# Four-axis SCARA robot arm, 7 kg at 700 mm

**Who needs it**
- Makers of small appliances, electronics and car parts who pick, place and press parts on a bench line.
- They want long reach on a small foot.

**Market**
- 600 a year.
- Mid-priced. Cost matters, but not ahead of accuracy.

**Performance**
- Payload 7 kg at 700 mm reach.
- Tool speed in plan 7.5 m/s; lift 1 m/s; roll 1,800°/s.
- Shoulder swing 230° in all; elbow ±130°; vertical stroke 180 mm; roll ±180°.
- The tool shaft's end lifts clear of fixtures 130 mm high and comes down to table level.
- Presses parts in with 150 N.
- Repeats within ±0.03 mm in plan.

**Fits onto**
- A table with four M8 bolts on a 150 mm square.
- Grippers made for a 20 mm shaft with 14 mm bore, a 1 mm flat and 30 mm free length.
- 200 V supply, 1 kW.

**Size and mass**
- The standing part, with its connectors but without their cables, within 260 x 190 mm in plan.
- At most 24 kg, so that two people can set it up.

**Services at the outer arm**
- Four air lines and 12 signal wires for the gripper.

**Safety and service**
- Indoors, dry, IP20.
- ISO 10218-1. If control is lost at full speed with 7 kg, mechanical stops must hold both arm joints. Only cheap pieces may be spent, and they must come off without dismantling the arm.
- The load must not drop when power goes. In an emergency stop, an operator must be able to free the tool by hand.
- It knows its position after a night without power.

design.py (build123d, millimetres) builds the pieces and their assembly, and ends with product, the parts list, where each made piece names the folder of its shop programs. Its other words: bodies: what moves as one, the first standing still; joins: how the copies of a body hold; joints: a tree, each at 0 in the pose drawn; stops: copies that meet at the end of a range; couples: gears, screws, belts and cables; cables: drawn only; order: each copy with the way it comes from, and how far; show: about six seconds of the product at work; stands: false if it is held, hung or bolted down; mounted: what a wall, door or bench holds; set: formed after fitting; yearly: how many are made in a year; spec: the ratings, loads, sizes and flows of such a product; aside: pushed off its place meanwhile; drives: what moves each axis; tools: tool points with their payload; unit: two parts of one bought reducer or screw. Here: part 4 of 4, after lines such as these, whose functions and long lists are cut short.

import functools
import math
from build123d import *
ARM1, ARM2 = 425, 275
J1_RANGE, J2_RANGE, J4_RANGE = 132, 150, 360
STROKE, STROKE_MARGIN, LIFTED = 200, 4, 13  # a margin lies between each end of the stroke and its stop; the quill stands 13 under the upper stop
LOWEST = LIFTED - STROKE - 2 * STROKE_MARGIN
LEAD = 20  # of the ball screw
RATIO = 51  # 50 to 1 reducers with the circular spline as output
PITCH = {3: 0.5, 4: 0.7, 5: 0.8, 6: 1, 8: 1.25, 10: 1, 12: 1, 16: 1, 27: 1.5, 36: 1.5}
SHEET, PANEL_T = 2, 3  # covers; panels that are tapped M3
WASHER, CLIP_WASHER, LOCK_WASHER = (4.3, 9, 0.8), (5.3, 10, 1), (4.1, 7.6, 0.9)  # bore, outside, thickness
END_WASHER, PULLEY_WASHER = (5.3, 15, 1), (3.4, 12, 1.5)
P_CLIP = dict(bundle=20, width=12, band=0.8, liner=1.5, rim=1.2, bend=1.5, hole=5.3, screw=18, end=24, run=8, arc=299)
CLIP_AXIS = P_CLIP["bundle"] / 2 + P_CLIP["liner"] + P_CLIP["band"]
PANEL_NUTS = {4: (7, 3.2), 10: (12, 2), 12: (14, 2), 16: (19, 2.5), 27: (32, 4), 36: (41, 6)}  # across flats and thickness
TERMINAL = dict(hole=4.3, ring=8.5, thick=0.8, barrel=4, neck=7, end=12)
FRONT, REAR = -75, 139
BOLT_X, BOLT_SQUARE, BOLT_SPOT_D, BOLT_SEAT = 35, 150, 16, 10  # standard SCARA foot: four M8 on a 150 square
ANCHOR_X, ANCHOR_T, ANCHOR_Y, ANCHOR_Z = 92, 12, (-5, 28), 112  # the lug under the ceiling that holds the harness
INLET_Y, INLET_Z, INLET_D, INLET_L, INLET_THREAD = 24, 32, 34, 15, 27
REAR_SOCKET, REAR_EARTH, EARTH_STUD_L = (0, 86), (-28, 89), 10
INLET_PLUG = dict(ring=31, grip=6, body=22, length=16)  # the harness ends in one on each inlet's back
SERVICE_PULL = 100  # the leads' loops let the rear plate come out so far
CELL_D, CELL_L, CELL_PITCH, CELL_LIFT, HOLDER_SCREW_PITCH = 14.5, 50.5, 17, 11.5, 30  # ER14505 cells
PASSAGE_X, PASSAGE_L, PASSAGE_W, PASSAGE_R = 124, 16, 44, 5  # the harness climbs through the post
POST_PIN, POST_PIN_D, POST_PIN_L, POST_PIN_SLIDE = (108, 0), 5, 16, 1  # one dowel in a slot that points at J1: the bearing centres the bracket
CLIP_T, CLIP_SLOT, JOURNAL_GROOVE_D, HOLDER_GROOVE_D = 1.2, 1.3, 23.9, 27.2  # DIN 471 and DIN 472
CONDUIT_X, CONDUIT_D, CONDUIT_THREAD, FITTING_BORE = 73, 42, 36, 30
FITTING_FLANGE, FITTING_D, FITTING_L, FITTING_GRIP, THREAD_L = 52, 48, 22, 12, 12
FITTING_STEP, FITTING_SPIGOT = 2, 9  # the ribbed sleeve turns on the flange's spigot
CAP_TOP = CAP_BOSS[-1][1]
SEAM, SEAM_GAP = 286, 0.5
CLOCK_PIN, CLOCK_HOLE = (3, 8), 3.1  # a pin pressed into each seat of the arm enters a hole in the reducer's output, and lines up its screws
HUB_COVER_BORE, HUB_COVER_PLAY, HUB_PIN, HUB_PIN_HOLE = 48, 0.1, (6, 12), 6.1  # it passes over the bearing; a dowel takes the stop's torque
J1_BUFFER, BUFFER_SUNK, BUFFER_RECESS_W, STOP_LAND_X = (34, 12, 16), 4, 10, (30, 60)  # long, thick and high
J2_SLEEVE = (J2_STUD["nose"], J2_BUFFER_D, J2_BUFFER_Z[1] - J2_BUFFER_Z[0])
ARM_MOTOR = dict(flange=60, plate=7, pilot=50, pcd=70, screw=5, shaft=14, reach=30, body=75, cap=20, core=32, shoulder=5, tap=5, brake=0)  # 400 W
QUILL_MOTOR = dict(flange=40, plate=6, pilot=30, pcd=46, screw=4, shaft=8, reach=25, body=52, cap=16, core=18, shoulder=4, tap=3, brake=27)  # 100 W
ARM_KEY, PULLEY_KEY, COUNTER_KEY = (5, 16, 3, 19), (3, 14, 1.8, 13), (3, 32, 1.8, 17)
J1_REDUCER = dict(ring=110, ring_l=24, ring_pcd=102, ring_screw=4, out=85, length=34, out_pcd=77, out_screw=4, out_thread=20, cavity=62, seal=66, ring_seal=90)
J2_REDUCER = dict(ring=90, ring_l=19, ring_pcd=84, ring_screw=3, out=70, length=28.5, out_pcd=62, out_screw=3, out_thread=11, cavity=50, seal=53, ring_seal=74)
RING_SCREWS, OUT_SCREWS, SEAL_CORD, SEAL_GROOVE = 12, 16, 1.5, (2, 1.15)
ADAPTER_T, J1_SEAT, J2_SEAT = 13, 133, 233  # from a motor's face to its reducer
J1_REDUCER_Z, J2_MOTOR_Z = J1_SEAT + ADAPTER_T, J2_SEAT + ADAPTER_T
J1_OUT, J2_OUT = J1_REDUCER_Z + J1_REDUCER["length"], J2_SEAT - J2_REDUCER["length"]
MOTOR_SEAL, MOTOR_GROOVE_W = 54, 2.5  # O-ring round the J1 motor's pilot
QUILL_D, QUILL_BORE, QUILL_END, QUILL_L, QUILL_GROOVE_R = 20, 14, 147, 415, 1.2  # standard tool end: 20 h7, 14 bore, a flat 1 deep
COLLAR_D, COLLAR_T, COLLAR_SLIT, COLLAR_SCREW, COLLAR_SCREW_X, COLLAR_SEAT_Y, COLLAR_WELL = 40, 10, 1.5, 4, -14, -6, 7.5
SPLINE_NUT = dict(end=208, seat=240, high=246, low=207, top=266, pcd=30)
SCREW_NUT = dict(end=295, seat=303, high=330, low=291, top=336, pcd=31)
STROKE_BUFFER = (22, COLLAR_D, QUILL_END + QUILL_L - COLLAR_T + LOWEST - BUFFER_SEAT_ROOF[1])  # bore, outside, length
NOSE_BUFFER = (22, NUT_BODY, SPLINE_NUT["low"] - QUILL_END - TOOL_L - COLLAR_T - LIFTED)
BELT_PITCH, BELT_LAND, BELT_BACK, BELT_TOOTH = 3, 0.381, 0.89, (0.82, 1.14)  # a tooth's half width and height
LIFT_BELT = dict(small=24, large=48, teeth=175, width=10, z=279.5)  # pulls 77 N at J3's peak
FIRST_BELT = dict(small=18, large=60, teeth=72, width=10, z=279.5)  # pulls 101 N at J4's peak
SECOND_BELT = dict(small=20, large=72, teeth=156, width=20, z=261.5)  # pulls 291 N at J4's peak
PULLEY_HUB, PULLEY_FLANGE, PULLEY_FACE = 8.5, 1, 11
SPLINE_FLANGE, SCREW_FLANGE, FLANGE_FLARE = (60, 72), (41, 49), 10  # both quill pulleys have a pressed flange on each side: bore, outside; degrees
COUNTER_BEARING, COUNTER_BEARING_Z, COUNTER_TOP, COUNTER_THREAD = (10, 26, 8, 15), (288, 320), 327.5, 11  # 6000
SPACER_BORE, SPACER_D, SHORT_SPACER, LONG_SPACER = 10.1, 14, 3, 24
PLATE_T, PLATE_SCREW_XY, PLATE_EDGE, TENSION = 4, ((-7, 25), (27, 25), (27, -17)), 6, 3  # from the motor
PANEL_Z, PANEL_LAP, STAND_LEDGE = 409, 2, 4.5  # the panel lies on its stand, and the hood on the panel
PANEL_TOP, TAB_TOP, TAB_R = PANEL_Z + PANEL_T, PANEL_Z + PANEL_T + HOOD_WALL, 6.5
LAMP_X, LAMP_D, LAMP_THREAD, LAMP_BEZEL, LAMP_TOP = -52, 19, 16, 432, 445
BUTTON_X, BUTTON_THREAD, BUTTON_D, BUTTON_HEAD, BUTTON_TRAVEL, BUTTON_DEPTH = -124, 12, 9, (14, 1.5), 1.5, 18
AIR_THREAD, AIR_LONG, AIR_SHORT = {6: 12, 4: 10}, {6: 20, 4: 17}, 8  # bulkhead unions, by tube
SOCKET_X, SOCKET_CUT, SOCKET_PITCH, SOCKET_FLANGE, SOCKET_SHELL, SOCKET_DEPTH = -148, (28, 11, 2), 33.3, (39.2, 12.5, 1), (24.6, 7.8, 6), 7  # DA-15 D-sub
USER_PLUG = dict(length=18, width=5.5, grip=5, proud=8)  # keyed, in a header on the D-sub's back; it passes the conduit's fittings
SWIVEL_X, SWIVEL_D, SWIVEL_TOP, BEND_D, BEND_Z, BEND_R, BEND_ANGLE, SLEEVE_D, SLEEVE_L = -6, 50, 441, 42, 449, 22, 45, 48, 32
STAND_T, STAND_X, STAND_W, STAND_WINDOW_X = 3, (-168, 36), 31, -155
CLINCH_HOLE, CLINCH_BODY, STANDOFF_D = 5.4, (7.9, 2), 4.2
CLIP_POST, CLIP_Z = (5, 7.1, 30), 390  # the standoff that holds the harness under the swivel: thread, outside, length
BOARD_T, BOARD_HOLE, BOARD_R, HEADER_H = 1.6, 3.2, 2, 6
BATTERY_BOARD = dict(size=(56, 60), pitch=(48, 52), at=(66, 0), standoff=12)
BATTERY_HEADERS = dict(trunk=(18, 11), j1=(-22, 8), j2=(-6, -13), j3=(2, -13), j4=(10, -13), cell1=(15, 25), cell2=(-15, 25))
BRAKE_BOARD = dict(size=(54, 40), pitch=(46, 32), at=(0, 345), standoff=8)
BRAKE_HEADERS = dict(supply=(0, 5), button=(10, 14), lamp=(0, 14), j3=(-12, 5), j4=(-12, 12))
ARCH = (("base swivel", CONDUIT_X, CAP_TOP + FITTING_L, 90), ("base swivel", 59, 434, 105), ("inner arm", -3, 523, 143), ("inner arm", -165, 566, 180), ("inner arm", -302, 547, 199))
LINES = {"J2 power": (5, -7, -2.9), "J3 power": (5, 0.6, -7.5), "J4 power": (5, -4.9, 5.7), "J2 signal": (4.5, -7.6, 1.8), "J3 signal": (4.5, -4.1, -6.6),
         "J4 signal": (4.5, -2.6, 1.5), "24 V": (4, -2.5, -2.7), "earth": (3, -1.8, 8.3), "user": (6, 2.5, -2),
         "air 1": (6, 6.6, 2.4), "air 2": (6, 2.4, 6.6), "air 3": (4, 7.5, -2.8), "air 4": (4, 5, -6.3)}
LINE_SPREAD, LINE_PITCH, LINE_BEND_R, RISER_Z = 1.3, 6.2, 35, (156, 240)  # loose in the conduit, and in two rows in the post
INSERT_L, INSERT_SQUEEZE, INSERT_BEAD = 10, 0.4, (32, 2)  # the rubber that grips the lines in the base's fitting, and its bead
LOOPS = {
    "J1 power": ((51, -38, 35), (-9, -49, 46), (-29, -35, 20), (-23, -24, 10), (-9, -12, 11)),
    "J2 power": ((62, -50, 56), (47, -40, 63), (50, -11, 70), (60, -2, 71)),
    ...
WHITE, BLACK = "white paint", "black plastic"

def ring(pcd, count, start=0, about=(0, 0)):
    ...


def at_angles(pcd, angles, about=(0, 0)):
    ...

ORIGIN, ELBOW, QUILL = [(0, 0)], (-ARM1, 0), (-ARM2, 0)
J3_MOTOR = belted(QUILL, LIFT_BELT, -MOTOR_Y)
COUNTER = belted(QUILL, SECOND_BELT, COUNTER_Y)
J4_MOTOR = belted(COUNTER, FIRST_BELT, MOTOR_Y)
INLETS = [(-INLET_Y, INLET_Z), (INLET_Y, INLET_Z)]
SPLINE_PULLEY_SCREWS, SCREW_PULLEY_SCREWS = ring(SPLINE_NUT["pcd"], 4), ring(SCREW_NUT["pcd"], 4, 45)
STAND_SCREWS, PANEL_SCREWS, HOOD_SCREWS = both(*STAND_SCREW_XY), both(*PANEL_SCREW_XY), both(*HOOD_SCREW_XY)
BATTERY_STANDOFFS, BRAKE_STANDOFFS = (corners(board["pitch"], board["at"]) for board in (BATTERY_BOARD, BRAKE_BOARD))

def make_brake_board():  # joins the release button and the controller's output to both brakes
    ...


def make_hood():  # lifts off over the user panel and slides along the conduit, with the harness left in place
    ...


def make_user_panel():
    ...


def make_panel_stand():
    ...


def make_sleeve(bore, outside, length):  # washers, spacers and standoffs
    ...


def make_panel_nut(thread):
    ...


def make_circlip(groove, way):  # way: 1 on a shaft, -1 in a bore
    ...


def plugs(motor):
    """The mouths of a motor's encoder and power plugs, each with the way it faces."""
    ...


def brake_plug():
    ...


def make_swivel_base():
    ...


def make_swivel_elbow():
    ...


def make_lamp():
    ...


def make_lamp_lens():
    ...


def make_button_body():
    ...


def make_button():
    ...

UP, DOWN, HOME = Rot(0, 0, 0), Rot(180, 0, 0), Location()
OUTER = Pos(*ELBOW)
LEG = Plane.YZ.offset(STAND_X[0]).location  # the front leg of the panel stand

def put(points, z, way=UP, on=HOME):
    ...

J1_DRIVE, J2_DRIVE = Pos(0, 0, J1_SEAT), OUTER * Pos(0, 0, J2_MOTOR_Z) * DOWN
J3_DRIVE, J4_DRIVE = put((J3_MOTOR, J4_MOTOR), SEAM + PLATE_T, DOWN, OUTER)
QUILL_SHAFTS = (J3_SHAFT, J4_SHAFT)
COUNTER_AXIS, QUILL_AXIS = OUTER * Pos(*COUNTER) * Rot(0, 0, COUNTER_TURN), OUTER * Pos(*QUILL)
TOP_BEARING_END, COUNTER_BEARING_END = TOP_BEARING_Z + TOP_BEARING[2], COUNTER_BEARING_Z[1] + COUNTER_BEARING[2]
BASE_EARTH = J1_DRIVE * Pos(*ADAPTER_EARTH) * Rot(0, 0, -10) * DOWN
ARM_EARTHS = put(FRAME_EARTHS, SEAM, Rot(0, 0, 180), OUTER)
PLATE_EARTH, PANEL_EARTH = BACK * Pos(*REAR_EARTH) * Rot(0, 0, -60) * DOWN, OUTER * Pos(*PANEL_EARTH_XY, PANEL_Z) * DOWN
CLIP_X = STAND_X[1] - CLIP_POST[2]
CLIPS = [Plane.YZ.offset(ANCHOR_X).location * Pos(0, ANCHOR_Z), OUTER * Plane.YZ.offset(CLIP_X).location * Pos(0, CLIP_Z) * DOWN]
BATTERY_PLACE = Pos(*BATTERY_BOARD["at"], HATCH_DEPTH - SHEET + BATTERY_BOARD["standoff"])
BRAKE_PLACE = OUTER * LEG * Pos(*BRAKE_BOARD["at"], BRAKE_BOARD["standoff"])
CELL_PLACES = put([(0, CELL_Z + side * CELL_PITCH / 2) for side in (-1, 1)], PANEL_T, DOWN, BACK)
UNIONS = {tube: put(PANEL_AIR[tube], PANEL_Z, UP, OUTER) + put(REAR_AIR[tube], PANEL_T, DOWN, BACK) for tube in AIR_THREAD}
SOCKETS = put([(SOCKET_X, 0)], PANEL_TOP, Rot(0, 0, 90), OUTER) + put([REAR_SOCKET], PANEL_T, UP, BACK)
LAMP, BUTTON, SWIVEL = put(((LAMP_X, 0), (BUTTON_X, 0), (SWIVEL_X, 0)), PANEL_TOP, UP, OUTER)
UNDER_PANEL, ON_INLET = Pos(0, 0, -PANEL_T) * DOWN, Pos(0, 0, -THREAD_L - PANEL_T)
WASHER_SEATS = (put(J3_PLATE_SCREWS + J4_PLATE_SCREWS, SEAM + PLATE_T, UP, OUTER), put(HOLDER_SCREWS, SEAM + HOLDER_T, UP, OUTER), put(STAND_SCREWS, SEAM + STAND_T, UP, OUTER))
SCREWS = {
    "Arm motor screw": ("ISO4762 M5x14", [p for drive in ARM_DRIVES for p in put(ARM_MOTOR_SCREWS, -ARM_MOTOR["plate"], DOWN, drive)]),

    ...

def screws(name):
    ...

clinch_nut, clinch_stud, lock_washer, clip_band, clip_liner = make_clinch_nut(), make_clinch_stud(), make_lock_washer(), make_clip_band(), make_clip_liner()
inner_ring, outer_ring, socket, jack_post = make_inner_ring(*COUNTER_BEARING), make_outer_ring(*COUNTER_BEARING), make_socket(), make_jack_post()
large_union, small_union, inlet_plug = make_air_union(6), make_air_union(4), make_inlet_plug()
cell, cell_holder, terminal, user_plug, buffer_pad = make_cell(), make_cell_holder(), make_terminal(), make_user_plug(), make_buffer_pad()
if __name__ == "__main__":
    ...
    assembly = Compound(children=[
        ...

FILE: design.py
        COUNTER_AXIS * Pos(0, 0, COUNTER_BEARING_Z[0] - SHORT_SPACER) * make_sleeve(SPACER_BORE, SPACER_D, SHORT_SPACER),  # Short spacer-1
        COUNTER_AXIS * Pos(0, 0, COUNTER_BEARING_Z[1] - LONG_SPACER) * make_sleeve(SPACER_BORE, SPACER_D, LONG_SPACER),  # Long spacer-1
        COUNTER_AXIS * Pos(0, 0, COUNTER_BEARING_END) * make_circlip(HOLDER_GROOVE_D, -1),  # Bore circlip-1
        COUNTER_AXIS * Pos(0, 0, COUNTER_BEARING_END) * make_sleeve(*END_WASHER),  # End washer-1
        *[place * make_sleeve(*WASHER) for seats in WASHER_SEATS for place in seats],  # Washer
        OUTER * make_panel_stand(),  # Panel stand-1
        *[place * clinch_nut for place in put(PANEL_SCREWS + HOOD_SCREWS, PANEL_Z - STAND_T, DOWN, OUTER)],  # Clinch nut
        *[place * make_sleeve(3, STANDOFF_D, BRAKE_BOARD["standoff"]) for place in put(BRAKE_STANDOFFS, 0, UP, OUTER * LEG)],  # Short standoff
        CLIPS[1] * Pos(P_CLIP["screw"], 0, -CLIP_POST[2]) * make_sleeve(*CLIP_POST),  # Clip standoff-1
        BRAKE_PLACE * make_brake_board(),  # Brake board-1
        OUTER * make_hood(),  # Hood-1
        OUTER * Pos(0, 0, PANEL_Z) * make_user_panel(),  # User panel-1
        SWIVEL * make_swivel_base(),  # Swivel base-1
        SWIVEL * make_swivel_elbow(),  # Swivel elbow-1
        SWIVEL * UNDER_PANEL * make_panel_nut(CONDUIT_THREAD),  # Swivel nut-1
        LAMP * make_lamp(),  # Lamp-1
        LAMP * make_lamp_lens(),  # Lamp lens-1
        LAMP * UNDER_PANEL * make_panel_nut(LAMP_THREAD),  # Lamp nut-1
        BUTTON * make_button_body(),  # Button body-1
        BUTTON * make_button(),  # Button-1
        BUTTON * UNDER_PANEL * make_panel_nut(BUTTON_THREAD),  # Button nut-1
        *[place * large_union for place in UNIONS[6]],  # Large air union
        *[place * small_union for place in UNIONS[4]],  # Small air union
        *[place * Pos(0, 0, PANEL_T) * make_panel_nut(AIR_THREAD[6]) for place in UNIONS[6]],  # Large union nut
        *[place * Pos(0, 0, PANEL_T) * make_panel_nut(AIR_THREAD[4]) for place in UNIONS[4]],  # Small union nut
        *[place * socket for place in SOCKETS],  # User socket
        *[place * user_plug for place in SOCKETS],  # User plug
        *[place * Pos(side * SOCKET_PITCH / 2, 0, SOCKET_FLANGE[2]) * jack_post for place in SOCKETS for side in (1, -1)],  # Jack post
        *[screw for screw in screws("Arm motor screw")],  # Arm motor screw
        *[screw for screw in screws("Generator screw")],  # Generator screw
        *[screw for screw in screws("J1 ring screw")],  # J1 ring screw
        *[screw for screw in screws("J1 output screw")],  # J1 output screw
        *[screw for screw in screws("J2 ring screw")],  # J2 ring screw
        *[screw for screw in screws("J2 output screw")],  # J2 output screw
        *[screw for screw in screws("Hub cover screw")],  # Hub cover screw
        *[screw for screw in screws("J1 buffer screw")],  # J1 buffer screw
        *[screw for screw in screws("Crush ring screw")],  # Crush ring screw
        *[screw for screw in screws("J2 stud screw")],  # J2 stud screw
        *[screw for screw in screws("Post screw")],  # Post screw
        *[screw for screw in screws("Cap screw")],  # Cap screw
        *[screw for screw in screws("Arm cover screw")],  # Arm cover screw
        *[screw for screw in screws("Bottom plate screw")],  # Bottom plate screw
        *[screw for screw in screws("Rear plate screw")],  # Rear plate screw
        *[screw for screw in screws("Battery cover screw")],  # Battery cover screw
        *[screw for screw in screws("Cell holder screw")],  # Cell holder screw
        *[screw for screw in screws("Board screw")],  # Board screw
        *[screw for screw in screws("Earth screw")],  # Earth screw
        *[screw for screw in screws("Clip screw")],  # Clip screw
        *[screw for screw in screws("Nut screw")],  # Nut screw
        *[screw for screw in screws("Spline pulley screw")],  # Spline pulley screw
        *[screw for screw in screws("Screw pulley screw")],  # Screw pulley screw
        *[screw for screw in screws("Housing screw")],  # Housing screw
        *[screw for screw in screws("Quill motor screw")],  # Quill motor screw
        *[screw for screw in screws("Motor plate screw")],  # Motor plate screw
        *[screw for screw in screws("Holder screw")],  # Holder screw
        *[screw for screw in screws("Stand screw")],  # Stand screw
        *[screw for screw in screws("Countershaft screw")],  # Countershaft screw

        *[screw for screw in screws("Pulley screw")],  # Pulley screw
        *[screw for screw in screws("Collar screw")],  # Collar screw
        *[screw for screw in screws("Nose screw")],  # Nose screw
        *[screw for screw in screws("Panel screw")],  # Panel screw
        *[screw for screw in screws("Hood screw")],  # Hood screw
    ])


# ---- Harness
RISING, FALLING, FORWARD, REARWARD = (0, 0, 1), (0, 0, -1), (-1, 0, 0), (1, 0, 0)
BEND_HALF = math.tan(math.radians(BEND_ANGLE / 2))
SWIVEL_AXIS, CORNER_Z = SWIVEL_X - ARM1, BEND_Z + BEND_R * BEND_HALF


def sleeve_point(length):
    angle = math.radians(BEND_ANGLE)
    return "swivel", SWIVEL_AXIS + length * math.sin(angle), CORNER_Z + length * math.cos(angle), 270 - BEND_ANGLE


def along(spine, out=0, side=0):
    """Points beside a middle line: toward the outside of the arch, and along y."""
    turns = [math.radians(heading) for *_, heading in spine]
    return [[body, (x + out * math.sin(a), side, z - out * math.cos(a)), (math.cos(a), 0, math.sin(a))] for (body, x, z, _), a in zip(spine, turns)]


def end(body, place, point, way, arriving=True):
    """A cable's end at a plug that faces the given way."""
    start, tip = place * Pos(*point), place * Pos(*point) * Pos(*way)
    return [body, tuple(start.position), tuple((tip.position - start.position) * (-1 if arriving else 1))]


def inner(point, way):
    return ["base", point, way]


def outer(point, way):
    return ["outer arm", (point[0] + ELBOW[0], *point[1:]), way]


def header(body, place, point, arriving=True, way=RISING):
    lift = HEADER_H if way == RISING else HEADER_H / 2
    return end(body, place, (point[0] + way[0] * HEADER_H, point[1], BOARD_T + lift), way, arriving)


MOUTH = sleeve_point(BEND_R * BEND_HALF + SLEEVE_L)
SPINE = [*ARCH, MOUTH]
THROAT = [sleeve_point(LINE_BEND_R * BEND_HALF), ("swivel", SWIVEL_AXIS, CORNER_Z - LINE_BEND_R * BEND_HALF, 270)]
CLIP_HALF, PLUG_BACK = P_CLIP["width"] / 2 + P_CLIP["rim"], REAR - THREAD_L - INLET_PLUG["length"]
LOW_GRIP = [("base", ANCHOR_X + CLIP_AXIS, ANCHOR_Z + way * CLIP_HALF, 90) for way in (-1, 1)]
HIGH_GRIP = [("outer arm", ELBOW[0] + CLIP_X - CLIP_AXIS, CLIP_Z + way * CLIP_HALF, 270) for way in (1, -1)]


def loop(name, start, finish):
    """A lead in the base: at each point it runs along the circle through that point's neighbours."""
    points = [Vector(point) for point in (start[1], *LOOPS[name], finish[1])]
    ways = [(b - a).normalized() * (c - b).length + (c - b).normalized() * (b - a).length for a, b, c in zip(points, points[1:], points[2:])]
    return [start, *[inner(point, tuple(way.normalized())) for point, way in zip(LOOPS[name], ways)], finish]


def line(name, finish, start, row, column, *tail):
    """By its loop to the clip in the base, and up through the post, the cap, the conduit and the swivel to the clip on the stand."""
    d, out, side = LINES[name]
    climb = [inner((PASSAGE_X + row * PASSAGE_L / 4.5, column * LINE_PITCH, z), RISING) for z in RISER_Z]
    arch = along([("base", CONDUIT_X, CAP_TOP - THREAD_L, 90), *SPINE, *THROAT], LINE_SPREAD * out, LINE_SPREAD * side)
    under, over = along(LOW_GRIP, out, side)
    return lead(d, finish, *loop(name, start, under), over, *climb, *arch, *along(HIGH_GRIP, out, side), *tail)


def lead(d, finish, *through):
    return {"d": d, "finish": finish, "through": list(through)}


def pair(*through):
    """A red and a black wire, side by side."""
    return [lead(1.5, finish, *[[body, (x, y + side, z), way] for body, (x, y, z), way in through]) for finish, side in (("red plastic", 1), (BLACK, -1))]


def from_plug(pin, pcd=13):
    (y, z), = at_angles(pcd, [60 * pin], INLETS[0])
    return inner((PLUG_BACK, y, z), FORWARD)


def at_user_plug(body, which, arriving=True):
    return end(body, SOCKETS[which], (0, 0, -SOCKET_DEPTH - USER_PLUG["proud"]), FALLING, arriving)


def from_union(tube, which):
    return end("base", UNIONS[tube][2 + which], (0, 0, AIR_LONG[tube]), RISING, False)


def to_union(tube, which):
    return end("outer arm", UNIONS[tube][which], (0, 0, -AIR_SHORT), FALLING)


def from_battery_board(name, way=RISING):
    return header("base", BATTERY_PLACE, BATTERY_HEADERS[name], False, way)


def at_brake_board(name, arriving=False):
    return header("outer arm", BRAKE_PLACE, BRAKE_HEADERS[name], arriving)


def to_holder(which):
    return end("base", CELL_PLACES[which], (CELL_L / 2 + 1.5, 0, CELL_LIFT + 2.5), RISING)


def to_terminal(body, place):
    return end(body, place, (TERMINAL["end"], 0, TERMINAL["barrel"] / 2), REARWARD)


J1_PLUGS = [end("base", J1_DRIVE, *plug) for plug in plugs(ARM_MOTOR)]
J2_PLUGS = [end("outer arm", J2_DRIVE, *plug) for plug in plugs(ARM_MOTOR)]
J3_PLUGS = [end("outer arm", J3_DRIVE, *plug) for plug in plugs(QUILL_MOTOR)]
J4_PLUGS = [end("outer arm", J4_DRIVE, *plug) for plug in plugs(QUILL_MOTOR)]
POWER, SIGNAL, LOW_VOLTS, EARTH, AIR = "orange plastic", "green plastic", "grey plastic", "yellow plastic", "blue plastic"


# ---- Product
def copies(name, first=1, last=None):
    return [f"{name}-{k}" for k in range(first, (last or len(SCREWS[name][1])) + 1)]


def one(*names, copy=1):
    return [f"{name}-{copy}" for name in names]


def thread(size, z0, z1, at=ORIGIN, male=False, pitch=None):
    return [{"male": male, "d": size, "pitch": pitch or PITCH[size], "from": [x, y, z0], "to": [x, y, z1]} for x, y in at]


def made(folder, material, finish):
    return {"folder": folder, "material": material, "finish": finish}


def bought(name, material, finish, grams, **more):
    return {"bought": name, "material": material, "finish": finish, "grams": grams, **more}


def panel_nut(name, size, material, finish, grams, pitch=None):
    return bought(name, material, finish, grams, threads=thread(size, 0, PANEL_NUTS[size][1], pitch=pitch))


def reducer(joint, unit, name, grams):
    top = unit["length"]
    return {f"{joint} flexspline": bought(name, "alloy steel 42CrMo4", "bright steel", grams[0]),
            f"{joint} circular spline": bought(name, "alloy steel 42CrMo4", "bright steel", grams[1], threads=thread(unit["out_screw"], top, top - unit["out_thread"], ring(unit["out_pcd"], OUT_SCREWS))),
            f"{joint} wave generator": bought(name, "bearing steel 100Cr6", "bright steel", grams[2]),
            **{f"{joint} {name}": {"bought": f"ORING {unit[size]}x{SEAL_CORD}", "material": "rubber NBR"} for name, size in (("O-ring", "seal"), ("flange O-ring", "ring_seal"))}}


def quill_motor(joint):
    reach, tap = QUILL_MOTOR["reach"], QUILL_MOTOR["tap"]
    return {f"{joint} motor stator": bought(QUILL_SERVO, "electrical steel", "black paint", 320),
            f"{joint} motor rotor": bought(QUILL_SERVO, "steel", "bright steel", 90, threads=thread(tap, reach, reach - 2 * tap)),
            f"{joint} motor brake": bought(QUILL_SERVO, "steel", "black paint", 200),
            f"{joint} motor encoder": bought(QUILL_SERVO, "PBT-GF30", BLACK, 40)}


def pulley(belt, size, bore, grams, material="aluminium 6061", finish="aluminium"):
    return bought(f"timing pulley 3GT, {belt[size]} teeth, {belt['width']} mm belt, bore {bore} with keyway", material, finish, grams)


def pulley_flange(belt, sizes, grams):
    return bought("pressed flange for 3GT pulley bar of {} teeth, {} x {} x {}".format(belt["large"], *sizes, PULLEY_FLANGE), "steel DC01", "zinc steel", grams)


def parallel_key(key, grams):
    return bought("round-ended shaft key {0} x {0} x {1}".format(*key), "steel C45", "bright steel", grams)


def timing_belt(belt):
    name = f"timing belt 3GT, round-tooth 3 mm, glass cords, {belt['width']} wide, endless, {belt['teeth'] * BELT_PITCH} long, {belt['teeth']} teeth"
    return bought(name, "rubber", "black rubber", round(belt["teeth"] * belt["width"] / 150), flexible=True)


def union(size, tube, grams):
    name = f"bulkhead push-in union for {tube} mm tube, M{AIR_THREAD[tube]}x1, 10 bar"
    return {f"{size} air union": bought(name, "PBT-GF30", "dark grey plastic", grams, threads=thread(AIR_THREAD[tube], 0, AIR_LONG[tube] - 3, male=True)),
            f"{size} union nut": panel_nut(name, AIR_THREAD[tube], "nickel brass", "nickel", 1)}


def inlet(kind, contacts):
    name = f"circular panel connector M27x1.5, keyed, black zinc shell with a flat for a D hole, feed-through, {contacts}"
    return {f"{kind} inlet": bought(name, "zinc", "black paint", 55, threads=thread(INLET_THREAD, 0, -THREAD_L - PANEL_T, male=True)),
            f"{kind} inlet nut": panel_nut(name, INLET_THREAD, "nickel brass", "nickel", 8),
            f"{kind} plug": bought(f"keyed cable plug with M27x1.5 ring and screen clamp, for {contacts}", "zinc", "nickel", 30, threads=thread(INLET_THREAD, 0, INLET_PLUG["grip"]))}


def step(way, travel, *names):
    return {"put": [name for group in names for name in ([group] if isinstance(group, str) else group)], "from": way, "travel": travel}


def above(travel, *names):
    return step(RISING, travel, *names)


def below(travel, *names):
    return step(FALLING, travel, *names)


def behind(travel, *names):
    return step(REARWARD, travel, *names)


def ahead(travel, *names):
    return step(FORWARD, travel, *names)


def group(name, first, *steps):
    return {"group": name, "steps": [{"put": first}, *steps]}


def keyed(place, name):
    return step(tuple(Plane(place).x_dir), 10, name)


def quill_drive(joint, copy):
    return group(f"{joint} drive", [f"Motor plate-{copy}"], above(35, one(*[f"{joint} motor {part}" for part in ("stator", "rotor", "brake", "encoder")])),
                 above(105, copies("Quill motor screw", 2 * copy - 1, 2 * copy)), keyed(QUILL_SHAFTS[copy - 1], f"Pulley key-{copy}"),
                 below(25, f"{joint} pulley-1"), below(10, f"Pulley washer-{copy}"), below(15, f"Pulley screw-{copy}"))


def earthed(way, travel, copy, fastener):
    return [step(way, travel, name) for name in (f"Earth terminal-{copy}", f"Lock washer-{copy}", fastener)]


def clipped(way, travel, copy):
    return [step(way, travel, names) for names in (one("Harness clip", "Harness clip liner", copy=copy), f"Clip washer-{copy}", f"Clip screw-{copy}")]


def arm_motor(copy):
    return group(f"J{copy} motor", one("Arm motor stator", "Arm motor rotor", "Arm motor encoder", copy=copy), behind(10, f"Key-{copy}"))


def gear(joint, output):
    """The O-rings are pressed into the reducer's grooves with grease before it is offered up."""
    return group(f"{joint} gear", one(f"{joint} flexspline", f"{joint} circular spline", f"{joint} wave generator"),
                 step((0, 0, -output), 15, f"{joint} flange O-ring-1"), step((0, 0, output), 10, f"{joint} O-ring-1"))


def flanged(name, *more):
    return group(f"{name} pulley", [f"{name} pulley-1"], below(10, f"{name} pulley flange-1"), above(15, f"{name} pulley flange-2"), *more)


def bearing(name, copy=1):
    return one(f"{name} bearing inner ring", f"{name} bearing outer ring", copy=copy)


def hinge(name, on, moves, at, reach=None, **more):
    return {"name": name, "type": "hinge", "on": on, "moves": moves, "at": [at[0], at[1], at[2]], "axis": RISING, **({"range": [-reach, reach]} if reach else {}), **more}


def on_outer(point, z):
    return point[0] + ELBOW[0], point[1], z


def pose(shoulder, elbow, roll, seconds):
    arch = math.degrees(math.atan2(ARM1 * math.sin(math.radians(shoulder)), CONDUIT_X + ARM1 * math.cos(math.radians(shoulder))))
    return {"move": {"J1": shoulder, "J2": elbow, "J4": roll, "base swivel": round(arch), "swivel": -elbow}, "seconds": seconds}


def dip(depth):
    return [{"move": {"J3": z}, "seconds": 0.5} for z in (-depth, 0)]


CAST, WROUGHT, LIGHT_SHEET, STEEL_SHEET, WHITE_PLASTIC = "aluminium A356", "aluminium 6061-T6", "aluminium 5052-H32", "steel DC01", "white plastic"
ARM_SERVO = "AC servo motor 200 V 400 W, 1.27 N m, 2.8 A, 7000 rpm, flange 60, with shaft seal and absolute encoder"
QUILL_SERVO = "AC servo motor 200 V 100 W, 0.32 N m, 1.1 A, 7000 rpm, flange 40, keyed shaft, with 24 V 6 W 0.32 N m holding brake and absolute encoder"
BALL_SCREW, BALL_SPLINE = "hollow ball screw spline shaft 20 x 20 with rotary ball screw nut", "rotary ball spline nut 20 with support bearing"
SWIVEL_FITTING, LAMP_UNIT = "swivel conduit elbow 45 degrees, M36x1.5, for 42 mm conduit", "panel indicator lamp 16 mm, LED, 24 V DC 20 mA, amber"
BUTTON_UNIT, BASE_FITTING = "stainless momentary push button, M12x0.75, 24 V 2 A", "straight swivel conduit fitting M36x1.5, for 42 mm conduit"
CLIP_UNIT = "rubber-lined steel loop clamp for a 20 mm bundle, 12 wide, with a long tab for M5"
HARD = "bearing steel 100Cr6"

product = {
    "name": "Four-axis SCARA robot, 7 kg at 700 mm",
    "yearly": 600,
    "pieces": {
        "Base": made("base", CAST, WHITE),
        "Bracket": made("bracket", CAST, WHITE),
        "Cap": made("cap", CAST, WHITE),
        "Inner arm": made("inner_arm", CAST, WHITE),
        "Outer arm frame": made("frame", CAST, WHITE),
        "Hood": made("hood", "PC-ABS", WHITE_PLASTIC),
        "Nose cover": made("nose_cover", "PC-ABS", WHITE_PLASTIC),
        "Arm cover": made("arm_cover", LIGHT_SHEET, WHITE),
        "Bottom plate": made("bottom_plate", LIGHT_SHEET, "aluminium"),
        "Rear plate": made("rear_plate", STEEL_SHEET, WHITE),
        "Battery cover": made("battery_cover", STEEL_SHEET, WHITE),
        "User panel": made("user_panel", STEEL_SHEET, "dark grey paint"),
        "Panel stand": made("panel_stand", LIGHT_SHEET, "aluminium"),
        "Motor plate": made("motor_plate", "mild steel S235", "zinc steel"),
        "Motor adapter": made("motor_adapter", WROUGHT, "aluminium"),
        "Generator washer": made("generator_washer", "steel C45", "bright steel"),
        "Hub cover": made("hub_cover", WROUGHT, "aluminium"),
        "Journal": made("journal", "steel C45", "blackened steel"),
        "Nut housing": made("nut_housing", WROUGHT, "aluminium"),
        "Buffer seat": made("buffer_seat", WROUGHT, "aluminium"),
        "J1 crush ring": made("crush_ring", "structural steel S355", WHITE),
        "Crush ring retainer": made("ring_retainer", LIGHT_SHEET, "aluminium"),
        "J2 buffer stud": made("buffer_stud", "structural steel S355", WHITE),
        "Spline pulley": {**made("spline_pulley", WROUGHT, "aluminium"), "set": True},
        "Screw pulley": {**made("screw_pulley", WROUGHT, "aluminium"), "set": True},
        "Countershaft": made("countershaft", "steel C45", "blackened steel"),
        "Countershaft holder": made("countershaft_holder", WROUGHT, "aluminium"),
        "Collar": made("collar", "stainless steel 304", "stainless steel"),
        "Battery board": made("battery_board", "FR4", "green plastic"),
        "Brake board": made("brake_board", "FR4", "green plastic"),
        "Arm motor stator": bought(ARM_SERVO, "electrical steel", "black paint", 880),
        "Arm motor rotor": bought(ARM_SERVO, "steel", "bright steel", 260, threads=thread(5, ARM_MOTOR["reach"], ARM_MOTOR["reach"] - 10)),
        "Arm motor encoder": bought(ARM_SERVO, "PBT-GF30", BLACK, 90),
        **quill_motor("J3"),
        **quill_motor("J4"),
        **reducer("J1", J1_REDUCER, "strain wave reducer 25, 50 to 1, 51 N m, hat type with crossed roller bearing and Oldham hub", (690, 480, 170)),
        **reducer("J2", J2_REDUCER, "strain wave reducer 20, 50 to 1, 33 N m, hat type with crossed roller bearing and Oldham hub", (390, 290, 120)),
        "Quill": bought(BALL_SCREW, HARD, "bright steel", 510),
        "Screw nut": bought(BALL_SCREW, HARD, "bright steel", 270, threads=thread(4, SCREW_NUT["low"] - SCREW_NUT["seat"], SCREW_NUT["low"] - SCREW_NUT["seat"] + 8, SCREW_PULLEY_SCREWS)),
        "Screw nut ring": bought(BALL_SCREW, HARD, "bright steel", 200),
        "Spline nut": bought(BALL_SPLINE, HARD, "bright steel", 340, threads=thread(4, SPLINE_NUT["top"] - SPLINE_NUT["seat"], SPLINE_NUT["top"] - SPLINE_NUT["seat"] - 8, SPLINE_PULLEY_SCREWS)),
        "Spline nut ring": bought(BALL_SPLINE, HARD, "bright steel", 250),
        "Stroke buffer": bought("urethane bumper sleeve {} x {} x {}, 70 Shore A".format(*STROKE_BUFFER), "TPU", BLACK, 16),
        "Nose buffer": bought("urethane bumper washer {} x {} x {}, 70 Shore A".format(*NOSE_BUFFER), "TPU", "light grey plastic", 10),
        "Snap ring": bought("round wire snap ring DIN 7993 A20, on a shaft 20, wire 2", "spring steel", "bright steel", 1.4),
        "J3 pulley": pulley(LIFT_BELT, "small", QUILL_MOTOR["shaft"], 15),
        "J4 pulley": pulley(FIRST_BELT, "small", QUILL_MOTOR["shaft"], 9),
        "Countershaft pulley": pulley(FIRST_BELT, "large", COUNTER_BEARING[0], 78),
        "Pinion": pulley(SECOND_BELT, "small", COUNTER_BEARING[0], 23, "steel C45", "blackened steel"),
        "Spline pulley flange": pulley_flange(SECOND_BELT, SPLINE_FLANGE, 9.8),
        "Screw pulley flange": pulley_flange(LIFT_BELT, SCREW_FLANGE, 4.4),
        "J3 belt": timing_belt(LIFT_BELT),
        "J4 short belt": timing_belt(FIRST_BELT),
        "J4 long belt": timing_belt(SECOND_BELT),
        "J1 buffer": bought("urethane bumper block {} x {} x {}, 60 Shore D, with a bushed hole for M4".format(*J1_BUFFER), "TPU", BLACK, 7.5),
        "J2 buffer": bought("urethane bumper sleeve {} x {} x {}, 60 Shore D".format(*J2_SLEEVE), "TPU", WHITE_PLASTIC, 3),
        "Shoulder bearing inner ring": {"bought": "BEARING 6005"},
        "Shoulder bearing outer ring": {"bought": "BEARING 6005"},
        "Countershaft bearing inner ring": {"bought": "BEARING 6000"},
        "Countershaft bearing outer ring": {"bought": "BEARING 6000"},
        "Wave washer": bought("wave spring washer for bearing 6204, 46.6 x 39.2 x 0.6, 90 N", "spring steel", "bright steel", 2.3, flexible=True),
        "Shaft circlip": bought("shaft circlip DIN 471 25 x 1.2, groove 23.9 x 1.3", "spring steel", "blackened spring steel", 1.8),
        "Bore circlip": bought("bore circlip DIN 472 26 x 1.2, groove 27.2 x 1.3", "spring steel", "blackened spring steel", 1.6),
        "Key": parallel_key(ARM_KEY, 3),
        "Pulley key": parallel_key(PULLEY_KEY, 0.9),
        "Countershaft key": parallel_key(COUNTER_KEY, 2.2),
        "Short spacer": bought(f"bearing spacer 10 x {SPACER_D} x {SHORT_SPACER}", "steel", "bright steel", 1.7),
        "Long spacer": bought(f"bearing spacer 10 x {SPACER_D} x {LONG_SPACER}", "steel", "bright steel", 14),
        "End washer": bought("large or penny washer ISO7093 M5, 15 x 1, zinc steel", "steel", "zinc steel", 1.2),
        "Pulley washer": bought("shaft end washer {} x {} x {}".format(*PULLEY_WASHER), "steel", "zinc steel", 1.2),
        "Lock washer": bought("spring lock washer M4, DIN 127 B, 4.1 x 7.6 x 0.9", "spring steel", "zinc steel", 0.2),
        "Clip washer": {"bought": "ISO7089 M5"},
        "Washer": {"bought": "ISO7089 M4"},
        "Dowel": {"bought": f"ISO2338 {POST_PIN_D}x{POST_PIN_L}"},
        "Hub dowel": {"bought": "ISO2338 {}x{}".format(*HUB_PIN)},
        "Clocking pin": {"bought": "ISO2338 {}x{}".format(*CLOCK_PIN)},
        "Earth stud": {"bought": f"STUD M4x{EARTH_STUD_L}"},
        "Clip standoff": {"bought": f"STANDOFF M{CLIP_POST[0]}x{CLIP_POST[2]}"},
        "Harness clip": bought(CLIP_UNIT, "steel", "zinc steel", 8),
        "Harness clip liner": bought(CLIP_UNIT, "rubber", "black rubber", 2.1, flexible=True),
        "Clinch nut": {"bought": "CLINCH M4"},
        "Long standoff": {"bought": f"STANDOFF M3x{BATTERY_BOARD['standoff']}"},
        "Short standoff": {"bought": f"STANDOFF M3x{BRAKE_BOARD['standoff']}"},
        "Conduit fitting": bought(BASE_FITTING, "PA6", BLACK, 11, threads=thread(CONDUIT_THREAD, 0, -THREAD_L, male=True)),
        "Conduit sleeve": bought(BASE_FITTING, "PA6", BLACK, 12),
        "Strain relief": bought(f"slit multi-hole gland insert {FITTING_BORE} x {INSERT_L}, {len(LINES)} holes, beaded", "rubber NBR", "black rubber", 5),
        "Swivel base": bought(SWIVEL_FITTING, "PA6", BLACK, 36, threads=thread(CONDUIT_THREAD, 0, -THREAD_L, male=True)),
        "Swivel elbow": bought(SWIVEL_FITTING, "PA6", BLACK, 58),
        "Swivel nut": panel_nut("conduit locknut M36x1.5", CONDUIT_THREAD, "PA6", BLACK, 3),
        "Lamp": bought(LAMP_UNIT, "PA6", BLACK, 8, threads=thread(LAMP_THREAD, 0, -THREAD_L, male=True)),
        "Lamp lens": bought(LAMP_UNIT, "PC", "#e8960f plastic", 2),
        "Lamp nut": panel_nut("thin panel nut M16x1, hexagon 19, 2.5 thick, brass", LAMP_THREAD, "brass", "nickel", 2),
        "Button body": bought(BUTTON_UNIT, "stainless steel 304", "stainless steel", 5, threads=thread(BUTTON_THREAD, 0, -THREAD_L, male=True, pitch=0.75)),
        "Button": bought(BUTTON_UNIT, "stainless steel 304", "stainless steel", 0.8),
        "Button nut": panel_nut(BUTTON_UNIT, BUTTON_THREAD, "nickel brass", "nickel", 1.1, 0.75),
        **union("Large", 6, 4),
        **union("Small", 4, 2.5),
        "User socket": bought("D-sub socket DA-15, panel, 3 A, with a keyed 16-pin header on its back", "steel", "dark grey plastic", 9),
        "User plug": bought("keyed 16-pin cable plug, 2 mm pitch, 3 A", "PBT-GF30", BLACK, 2),
        "Jack post": bought("D-sub jack post, M3 stud", "brass", "nickel", 1, threads=thread(3, 0, -5, male=True)),
        **inlet("Power", "17 pins with leading earth, 250 V 10 A"),
        **inlet("Signal", "10 sockets, 5 A"),
        "Cell holder": bought("battery holder for one AA cell, with leads", "PP", BLACK, 5),
        "Cell": bought("lithium thionyl chloride primary cell ER14505, 3.6 V", "steel", "purple plastic", 18),
        "Earth nut": {"bought": "ISO4032 M4"},
        "Motor O-ring": {"bought": f"ORING {MOTOR_SEAL}x{SEAL_CORD}", "material": "rubber NBR"},
        "Earth terminal": bought("crimp ring lug for an M4 screw and 1.5 mm2 wire", "copper, tinned", "tin", 0.8),
        **{name: {"bought": standard} for name, (standard, _) in SCREWS.items()},
    },
    "bodies": {
        "base": ["Base-1"],
        "J1 rotor": one("Arm motor rotor", "Key", "J1 wave generator", "Generator washer", "Generator screw"),
        "inner arm": [*one("Inner arm", "Arm cover", "Hub cover", "Hub dowel", "Journal", "Shoulder bearing inner ring", "Shaft circlip", "J1 circular spline", "J2 circular spline"),
                      *one("J1 O-ring", "J2 O-ring", "J1 crush ring", "Crush ring retainer", "Crush ring screw"), *copies("Clocking pin", 1, 2),
                      *[copy for name in ("J1 output", "J2 output", "Hub cover", "Arm cover") for copy in copies(f"{name} screw")]],
        "J2 rotor": ["J2 wave generator-1", *one("Arm motor rotor", "Key", "Generator washer", "Generator screw", copy=2)],
        "outer arm": [*one("Outer arm frame", "J2 flexspline", "J2 flange O-ring", "J2 buffer", "J2 buffer stud", "Nose cover", "Spline nut ring", "Screw nut ring", "Nut housing", "Buffer seat",
                           "Stroke buffer", "J3 belt", "J4 short belt", "J4 long belt", "Countershaft holder", "Bore circlip", "Panel stand", "Clip standoff", "Brake board", "Hood", "User panel",
                           "Swivel base", "Swivel nut", "Lamp", "Lamp lens", "Lamp nut", "Button body", "Button nut", "User socket", "User plug"),
                      *[f"{joint} motor {part}-1" for joint in ("J3", "J4") for part in ("stator", "brake", "encoder")],
                      *one("Arm motor stator", "Arm motor encoder", "Earth stud", "Earth nut", "Harness clip", "Harness clip liner", "Clip washer", "Clip screw", copy=2),
                      *[f"{name}-{k}" for name in ("Earth terminal", "Lock washer") for k in (2, 3, 5)], *copies("Earth screw", 2), *copies("Arm motor screw", 5), *copies("Board screw", 5),
                      *copies("Washer", 1, 13), *copies("Clinch nut", 1, 8), *copies("Short standoff", 1, 4),
                      *[copy for name in ("Motor plate", "Countershaft bearing outer ring", "Large air union", "Small air union", "Large union nut", "Small union nut", "Jack post") for copy in copies(name, 1, 2)],
                      *[copy for name in ("J2 ring", "J2 stud", "Nut", "Housing", "Quill motor", "Motor plate", "Holder", "Stand", "Nose", "Panel", "Hood") for copy in copies(f"{name} screw")]],
        "spline nut": [*one("Spline nut", "Spline pulley", "Nose buffer"), *copies("Spline pulley flange", 1, 2), *copies("Spline pulley screw")],
        "quill": ["Quill-1", *copies("Collar", 1, 2), *copies("Snap ring", 1, 2), *copies("Collar screw")],
        "screw nut": [*one("Screw nut", "Screw pulley"), *copies("Screw pulley flange", 1, 2), *copies("Screw pulley screw")],
        "J3 rotor": one("J3 motor rotor", "J3 pulley", "Pulley key", "Pulley washer", "Pulley screw"),
        "J4 rotor": [*one("J4 motor rotor", "J4 pulley"), *one("Pulley key", "Pulley washer", "Pulley screw", copy=2)],
        "countershaft": [*one("Countershaft", "Countershaft key", "Pinion", "Countershaft pulley", "Short spacer", "Long spacer", "End washer", "Countershaft screw"),
                         *copies("Countershaft bearing inner ring", 1, 2)],
        "base swivel": ["Conduit sleeve-1"],
        "swivel": ["Swivel elbow-1"],
        "button": ["Button-1"],
    },
    # The clinch nuts, studs and standoffs are not held by a fit: the sheet flows into their undercuts
    "joins": [["Dowel-1", "Base-1", "press"], *[[pin, "Inner arm-1", "press"] for pin in copies("Clocking pin", 1, 2)],
              *[[nut, "Panel stand-1", "press"] for nut in copies("Clinch nut", 1, 8) + copies("Short standoff", 1, 4) + ["Clip standoff-1"]],
              *[[standoff, "Bottom plate-1", "press"] for standoff in copies("Long standoff", 1, 4)],
              ["Earth stud-1", "Rear plate-1", "press"], ["Earth stud-2", "User panel-1", "press"],
              ["Journal-1", "Inner arm-1", "press"], ["Hub dowel-1", "Inner arm-1", "press"], ["Shoulder bearing inner ring-1", "Journal-1", "press"], ["Lamp lens-1", "Lamp-1", "press"],
              ["Buffer seat-1", "Screw nut ring-1", "glue"], ["Stroke buffer-1", "Buffer seat-1", "glue"], ["Nose buffer-1", "Spline nut-1", "glue"],
              ["J2 buffer-1", "J2 buffer stud-1", "glue"], *[[f"{name} pulley-1", flange, "stake"] for name in ("Spline", "Screw") for flange in copies(f"{name} pulley flange", 1, 2)],
              ["Shaft circlip-1", "Journal-1", "snap"], ["Bore circlip-1", "Countershaft holder-1", "snap"],
              *[[collar, "Quill-1", "clamp"] for collar in copies("Collar", 1, 2)], *[[wire, "Quill-1", "snap"] for wire in copies("Snap ring", 1, 2)],
              ["Strain relief-1", "Conduit fitting-1", "snap"], *[[f"User plug-{k}", f"User socket-{k}", "press"] for k in (1, 2)],
              *[[f"Cell-{k}", f"Cell holder-{k}", "snap"] for k in (1, 2)]],
    "joints": [
        hinge("J1", "base", "inner arm", (0, 0, J1_OUT), J1_RANGE),
        hinge("J2", "inner arm", "outer arm", (*ELBOW, J2_OUT), J2_RANGE),
        hinge("J4", "outer arm", "spline nut", on_outer(QUILL, SPLINE_NUT["seat"]), J4_RANGE),
        # From stop to stop; the controller keeps to the 200 mm stroke within
        {"name": "J3", "type": "slide", "on": "spline nut", "moves": "quill", "at": on_outer(QUILL, SPLINE_NUT["seat"]), "axis": RISING, "range": [LOWEST, LIFTED]},
        hinge("J1 rotor", "base", "J1 rotor", (0, 0, J1_SEAT)),
        hinge("J2 rotor", "outer arm", "J2 rotor", (*ELBOW, J2_MOTOR_Z)),
        hinge("screw nut", "outer arm", "screw nut", on_outer(QUILL, SCREW_NUT["seat"])),
        hinge("J3 rotor", "outer arm", "J3 rotor", on_outer(J3_MOTOR, SEAM + PLATE_T)),
        hinge("countershaft", "outer arm", "countershaft", on_outer(COUNTER, COUNTER_BEARING_Z[1])),
        hinge("J4 rotor", "outer arm", "J4 rotor", on_outer(J4_MOTOR, SEAM + PLATE_T)),
        hinge("base swivel", "base", "base swivel", (CONDUIT_X, 0, CAP_TOP + FITTING_STEP), slack=True),
        hinge("swivel", "outer arm", "swivel", (SWIVEL_AXIS, 0, SWIVEL_TOP), slack=True),
        {"name": "brake release", "type": "slide", "on": "outer arm", "moves": "button", "at": on_outer((BUTTON_X, 0), PANEL_TOP), "axis": FALLING, "range": [0, BUTTON_TRAVEL]},
    ],
    "stops": [{"joint": "J3", "at": LIFTED, "between": ["Collar-1", "Nose buffer-1"]}, {"joint": "J3", "at": LOWEST, "between": ["Collar-2", "Stroke buffer-1"]}],
    "couples": [
        {"follows": "J1 rotor", "drive": "J1", "ratio": RATIO, "between": one("J1 wave generator", "J1 circular spline"), "unit": True},
        {"follows": "J2 rotor", "drive": "J2", "ratio": -RATIO, "between": one("J2 wave generator", "J2 circular spline"), "unit": True},
        # To hold the height while J4 turns, the screw nut also turns with J4, one to one; only its share from J3 is listed
        {"follows": "screw nut", "drive": "J3", "ratio": -360 / LEAD, "between": one("Screw nut", "Quill"), "unit": True},
        {"follows": "J3 rotor", "drive": "screw nut", "between": one("J3 pulley", "Screw pulley"), "belt": "J3 belt-1"},
        {"follows": "countershaft", "drive": "J4", "between": one("Pinion", "Spline pulley"), "belt": "J4 long belt-1"},
        {"follows": "J4 rotor", "drive": "countershaft", "between": one("J4 pulley", "Countershaft pulley"), "belt": "J4 short belt-1"},
    ],
    # J1 and J2: 1.27 N m x 51 x 0.75, capped by the reducers. J3: 0.32 N m x 2 on a 20 mm lead x 0.9. J4: 0.32 N m x 12 x 0.92
    # The quill stays up only while both nuts are held: 75 N ask 0.24 N m of each, and the brakes hold 0.64 N m on J3 and 3.8 N m on J4
    "drives": [
        {"joint": "J1", "by": one("Arm motor stator", "Arm motor rotor"), "rated": 48, "peak": 127, "speed": 420},
        {"joint": "J2", "by": one("Arm motor stator", "Arm motor rotor", copy=2), "rated": 33, "peak": 73, "speed": 720},
        {"joint": "J3", "by": one("J3 motor stator", "J3 motor rotor"), "rated": 180, "peak": 500, "speed": 1160, "brake": True, "with": "J4"},
        {"joint": "J4", "by": one("J4 motor stator", "J4 motor rotor"), "rated": 3.5, "peak": 10, "speed": 2000, "brake": True},
    ],
    "tools": [{"on": "Quill-1", "at": on_outer(QUILL, QUILL_END), "payload_kg": 7}],

    # Rails, all from the control cabinet, whose two-channel stop circuit cuts the drives and the brake output:
    #   200 V AC three-phase from four servo drives, by the power inlet: J1 and J2 2.8 A (8.5 A peak), J3 and J4 1.1 A (3.3 A peak), each by its orange cable, screened and with an earth core
    #   24 V DC, by the power inlet and the grey cable to the brake board: the brake output, 0.5 A for both brakes; the lamp output, 20 mA;
    #     and a 1 A rail that the stop leaves live, which feeds only the release button, so that the quill can be freed by hand in a stop
    #   5 V DC 0.6 A and the encoders' data, by the signal inlet to the battery board, and from there by a green screened cable to each encoder
    #   3.6 V from two cells side by side, each by its own diode on the battery board, to the four encoders; one is changed while the other holds
    #   Protective earth, spliced in the power plug: to each motor by its cable, and by yellow leads to the rear plate, the J1 motor adapter, the outer arm's frame and the user panel;
    #     each lug lies on metal that is masked from the paint, under a lock washer; the inner arm carries no wire, and is joined only through the reducers
    #   Screens: the motor cables' are clamped in the power plug's shell, the trunk's in the signal plug's, and the encoder cables' go to the base by a mounting hole of the battery board
    #   For the tool: 15 cores between the plugs of the two D-sub sockets, and four air tubes between the bulkhead unions
    # The harness is made up and tested as one sleeved unit, and fed up from the base by its small plugs. A clip holds it at each end.
    # Its lines are rated for 360 degrees of twist a metre. The conduit bends as a whole; here the points of its crest go with the inner arm
    "cables": [
        lead(CONDUIT_D, BLACK, *along(SPINE)),
        lead(5, POWER, *loop("J1 power", from_plug(4), J1_PLUGS[0])),
        line("J2 power", POWER, from_plug(2), -1, -1, J2_PLUGS[1]),
        line("J3 power", POWER, from_plug(3), -1, -3, outer((-26, -22, 354), (-0.8, -0.6, 0)), J3_PLUGS[1]),
        line("J4 power", POWER, from_plug(0), -1, 2, outer((-24, 14, 354), (-0.9, 0.3, 0)), J4_PLUGS[1]),
        line("24 V", LOW_VOLTS, from_plug(1), 1, -0.5, outer((-34, -3, 349), FORWARD), outer((-92, -3, 349), FORWARD), at_brake_board("supply", True)),
        line("earth", EARTH, from_plug(5), -1, 3, outer((-14, 42, 345), (-0.1, 0.3, -1)), outer((-18, 47, 302), FALLING), to_terminal("outer arm", ARM_EARTHS[0])),
        lead(3, EARTH, *loop("adapter earth", from_plug(0, 0), to_terminal("base", BASE_EARTH))),
        lead(3, EARTH, *loop("plate earth", from_plug(2.5, 18), to_terminal("base", PLATE_EARTH))),
        lead(3, EARTH, end("outer arm", PANEL_EARTH, (TERMINAL["end"], 0, TERMINAL["barrel"] / 2), REARWARD, False), outer((-56, -23, 396), (0.8, -0.3, -0.4)),
             outer((-22, -45, 366), (0.2, -0.2, -1)), outer((-18, -47, 302), FALLING), to_terminal("outer arm", ARM_EARTHS[1])),
        lead(6, SIGNAL, *loop("trunk", from_battery_board("trunk"), inner((PLUG_BACK, *INLETS[1]), REARWARD))),
        lead(3, SIGNAL, *loop("J1 signal", from_battery_board("j1", FORWARD), J1_PLUGS[1])),
        line("J2 signal", SIGNAL, from_battery_board("j2"), -1, 1, J2_PLUGS[0]),
        line("J3 signal", SIGNAL, from_battery_board("j3"), -1, -2, outer((-23, -14, 355), (-0.9, -0.3, 0)), J3_PLUGS[0]),
        line("J4 signal", SIGNAL, from_battery_board("j4"), -1, 0, outer((-22, 22, 349), (-0.7, 0.7, 0)), J4_PLUGS[0]),
        *pair(*loop("cell1", from_battery_board("cell1"), to_holder(0))),
        *pair(*loop("cell2", from_battery_board("cell2"), to_holder(1))),
        *pair(at_brake_board("j3"), end("outer arm", J3_DRIVE, *brake_plug())),
        *pair(at_brake_board("j4"), end("outer arm", J4_DRIVE, *brake_plug())),
        *pair(at_brake_board("button"), end("outer arm", BUTTON, (0, 0, -BUTTON_DEPTH), FALLING)),
        *pair(at_brake_board("lamp"), outer((-96, -3, 355), REARWARD), outer((-68, -3, 355), REARWARD), outer((-52, 0, 378), RISING), end("outer arm", LAMP, (0, 0, -THREAD_L), FALLING)),
        line("user", BLACK, at_user_plug("base", 1, False), 1, 0.5,
             outer((-38, 3, 351), FORWARD), outer((-92, 3, 354), (-1, 0, 0.1)), outer((-126, 3, 370), (-0.9, 0, 0.4)), at_user_plug("outer arm", 0)),
        line("air 1", AIR, from_union(6, 0), 1, 1.5, outer((-38, 2, 362), FORWARD), outer((-68, 2.5, 383), (-0.5, 0.2, 0.9)), to_union(6, 0)),
        line("air 2", AIR, from_union(6, 1), 1, 2.5, outer((-38, 3.5, 358), FORWARD), outer((-72, 3.5, 362), (-1, 0, 0.2)), outer((-94, 5.5, 380), (-0.5, 0.2, 0.9)), to_union(6, 1)),
        line("air 3", AIR, from_union(4, 0), 1, -1.5, outer((-42, -4, 367), FORWARD), outer((-69, -4.5, 383), (-0.5, -0.2, 0.9)), to_union(4, 0)),
        line("air 4", AIR, from_union(4, 1), 1, -2.5, outer((-38, -4.5, 361), FORWARD), outer((-72, -4.5, 364), (-1, 0, 0.2)), outer((-94, -6, 381), (-0.5, -0.2, 0.9)), to_union(4, 1)),
    ],
    "order": [
        {"put": ["Base-1"]},
        arm_motor(1), gear("J1", 1),
        group("J1 drive", ["Motor adapter-1"], below(10, "Motor O-ring-1"), below(40, "@J1 motor"), below(110, copies("Arm motor screw", 1, 4)), above(40, "@J1 gear"),
              above(25, "Generator washer-1"), above(30, "Generator screw-1"), *earthed(FALLING, 110, 1, "Earth screw-1")),
        # The clocking pins go into the bare arm first, with an anvil in the hub's well and in the elbow's pocket
        group("inner arm", ["Inner arm-1"], below(15, "Clocking pin-1"), above(35, "Clocking pin-2"),
              above(30, "Journal-1"), above(15, "Hub dowel-1"), above(25, bearing("Shoulder")), above(10, "Shaft circlip-1"),
              below(15, "J1 crush ring-1"), below(15, "Crush ring retainer-1"), below(25, "Crush ring screw-1")),
        above(160, "@J1 drive"), above(60, copies("J1 ring screw")), above(20, "@inner arm"), above(70, copies("J1 output screw")),
        above(45, "Hub cover-1"), above(35, copies("Hub cover screw")), above(15, "Wave washer-1"),
        # The bracket is left to settle on the bearing while the arm is swung, and then its screws are tightened
        group("bracket", ["Bracket-1"], below(20, copies("J1 buffer", 1, 2)), below(25, copies("J1 buffer screw"))),
        above(15, "Dowel-1"), above(100, "@bracket"), above(105, copies("Post screw")),
        group("cap", ["Cap-1"], above(20, one("Conduit fitting", "Conduit sleeve")), below(45, "Strain relief-1")), above(40, "@cap"), above(45, copies("Cap screw")),
        arm_motor(2), gear("J2", -1),
        # The long belt is laid between its pulley's flanges, and goes into the frame with it
        flanged("Screw"), flanged("Spline", above(25, "J4 long belt-1")),
        # Both nuts come on transfer sleeves that keep their balls in; the quill pushes these out as it is screwed through
        group("nut housing", ["Nut housing-1"], above(55, one("Screw nut ring", "Screw nut")), above(45, copies("Nut screw", 7)), below(20, "@Screw pulley"), below(30, copies("Screw pulley screw")),
              above(20, "Buffer seat-1"), above(10, "Stroke buffer-1")),
        group("J2 stop", ["J2 buffer stud-1"], below(10, "J2 buffer-1")),
        group("countershaft", ["Countershaft-1"], keyed(COUNTER_AXIS, "Countershaft key-1"), above(85, "Pinion-1"), above(60, "Countershaft pulley-1"), above(50, "Short spacer-1")),
        group("holder", ["Countershaft holder-1"], above(50, bearing("Countershaft")), above(40, "Long spacer-1"), above(20, bearing("Countershaft", 2)), above(10, "Bore circlip-1"),
              below(50, "@countershaft"), above(10, "End washer-1"), above(20, "Countershaft screw-1")),
        quill_drive("J3", 1), quill_drive("J4", 2),
        group("stand", ["Panel stand-1"], below(10, copies("Clinch nut", 1, 8)), ahead(15, copies("Short standoff", 1, 4)), behind(35, "Clip standoff-1"),
              behind(15, "Brake board-1"), behind(15, copies("Board screw", 5))),
        # The housing's screws get their torque once the quill runs through both nuts
        group("outer arm", ["Outer arm frame-1"], above(80, "@J2 motor"), above(110, copies("Arm motor screw", 5)), below(40, "@J2 gear"),
              below(40, copies("J2 ring screw")), below(25, "Generator washer-2"), below(30, "Generator screw-2"), below(20, "@J2 stop"), below(25, copies("J2 stud screw")),
              above(90, one("Spline nut ring", "Spline nut")), above(60, copies("Nut screw", 1, 6)), above(45, "@Spline pulley"), above(40, copies("Spline pulley screw")),
              above(20, "J3 belt-1"), above(30, "@nut housing"), above(75, copies("Housing screw")),
              above(20, "J4 short belt-1"), above(45, "@holder"), above(30, "@J3 drive"), above(30, "@J4 drive"),
              above(110, copies("Washer", 1, 9)), above(110, copies("Motor plate screw"), copies("Holder screw")),
              *earthed(RISING, 20, 2, "Earth screw-2"), *earthed(RISING, 20, 3, "Earth screw-3"),
              below(35, "Nose cover-1"), below(30, copies("Nose screw")), below(10, "Nose buffer-1"), below(370, "Quill-1"),
              # Each collar is slid past its groove, and drawn back over the ring
              below(45, "Collar-1"), {**below(40, "Snap ring-1"), "aside": {"Collar-1": [0, 0, COLLAR_T / 2]}}, step((0, 1, 0), 35, "Collar screw-1"),
              above(15, "Collar-2"), {**above(10, "Snap ring-2"), "aside": {"Collar-2": [0, 0, -COLLAR_T / 2]}}, step((0, -1, 0), 35, "Collar screw-2")),
        above(40, "@outer arm"), below(45, copies("J2 output screw")), {"put": ["Arm cover-1"], "path": [(0, 0, -1), (-20, 0, 0), (0, 0, -15)]}, below(100, copies("Arm cover screw")),
        above(110, "@stand"), above(20, copies("Washer", 10, 13)), above(25, copies("Stand screw")),
        group("user panel", ["User panel-1"], above(15, "Earth stud-2"), *earthed(FALLING, 15, 5, "Earth nut-2"),
              above(20, one("Swivel base", "Swivel elbow")), below(15, "Swivel nut-1"), above(20, one("Lamp", "Lamp lens")), below(15, "Lamp nut-1"),
              above(25, one("Button body", "Button")), below(20, "Button nut-1"), below(30, copies("Large air union", 1, 2), copies("Small air union", 1, 2)),
              above(25, copies("Large union nut", 1, 2), copies("Small union nut", 1, 2)), above(15, "User socket-1"), above(15, copies("Jack post", 1, 2))),
        above(45, "@user panel"), above(30, copies("Panel screw", 3)),
        *[{"put": [screw], "path": [(0, 0, 15), (0, 25 * side, 0), (0, 0, 15)]} for screw, side in zip(copies("Panel screw", 1, 2), (1, -1))],
        *clipped(FORWARD, 12, 2), below(10, "User plug-1"),
        # The hood is threaded on the conduit first, and comes down round the swivel once the harness is plugged in
        {"put": ["Hood-1"], "path": [(0, 0, 20), (17, 0, 17), (0, 0, 65), (-17, 0, 0), (0, 0, 190)]}, above(30, copies("Hood screw")),
        group("bottom plate", ["Bottom plate-1"], below(25, copies("Long standoff", 1, 4)), above(10, "Battery board-1"), above(15, copies("Board screw", 1, 4))),
        below(35, "@bottom plate"), below(15, copies("Bottom plate screw")), *clipped(REARWARD, 65, 1),
        group("battery cover", ["Battery cover-1"], ahead(10, copies("Cell holder", 1, 2)), ahead(20, copies("Cell holder screw")), ahead(20, copies("Cell", 1, 2))),
        group("rear plate", ["Rear plate-1"], behind(15, "Earth stud-1"), *earthed(FORWARD, 15, 4, "Earth nut-1"),
              behind(20, one("Power inlet", "Signal inlet")), ahead(20, one("Power inlet nut", "Signal inlet nut")), behind(30, copies("Large air union", 3, 4), copies("Small air union", 3, 4)),
              ahead(25, copies("Large union nut", 3, 4), copies("Small union nut", 3, 4)), behind(15, "User socket-2"), behind(15, copies("Jack post", 3, 4)),
              behind(25, "@battery cover"), behind(15, copies("Battery cover screw")), ahead(15, "Power plug-1", "Signal plug-1", "User plug-2")),
        # Plugs and tubes are joined while the plate stands behind the base; their loops fold in as it is pushed home
        behind(SERVICE_PULL, "@rear plate"), behind(15, copies("Rear plate screw")),
    ],
    "show": [pose(45, 60, -105, 1.1), *dip(140), pose(-40, -70, 290, 1.6), *dip(140), pose(0, 0, 0, 1.1)],
    "spec": {"grams": 20000,
             "loads": [{"on": "Quill-1", "newtons": 150, "way": RISING}], "mates": [["Base-1", f"holes {BOLT_SQUARE}"]], "volts": 200, "watts": 1000, "ip": 20},
    "stands": False,
    "mounted": ["Base-1"],
}
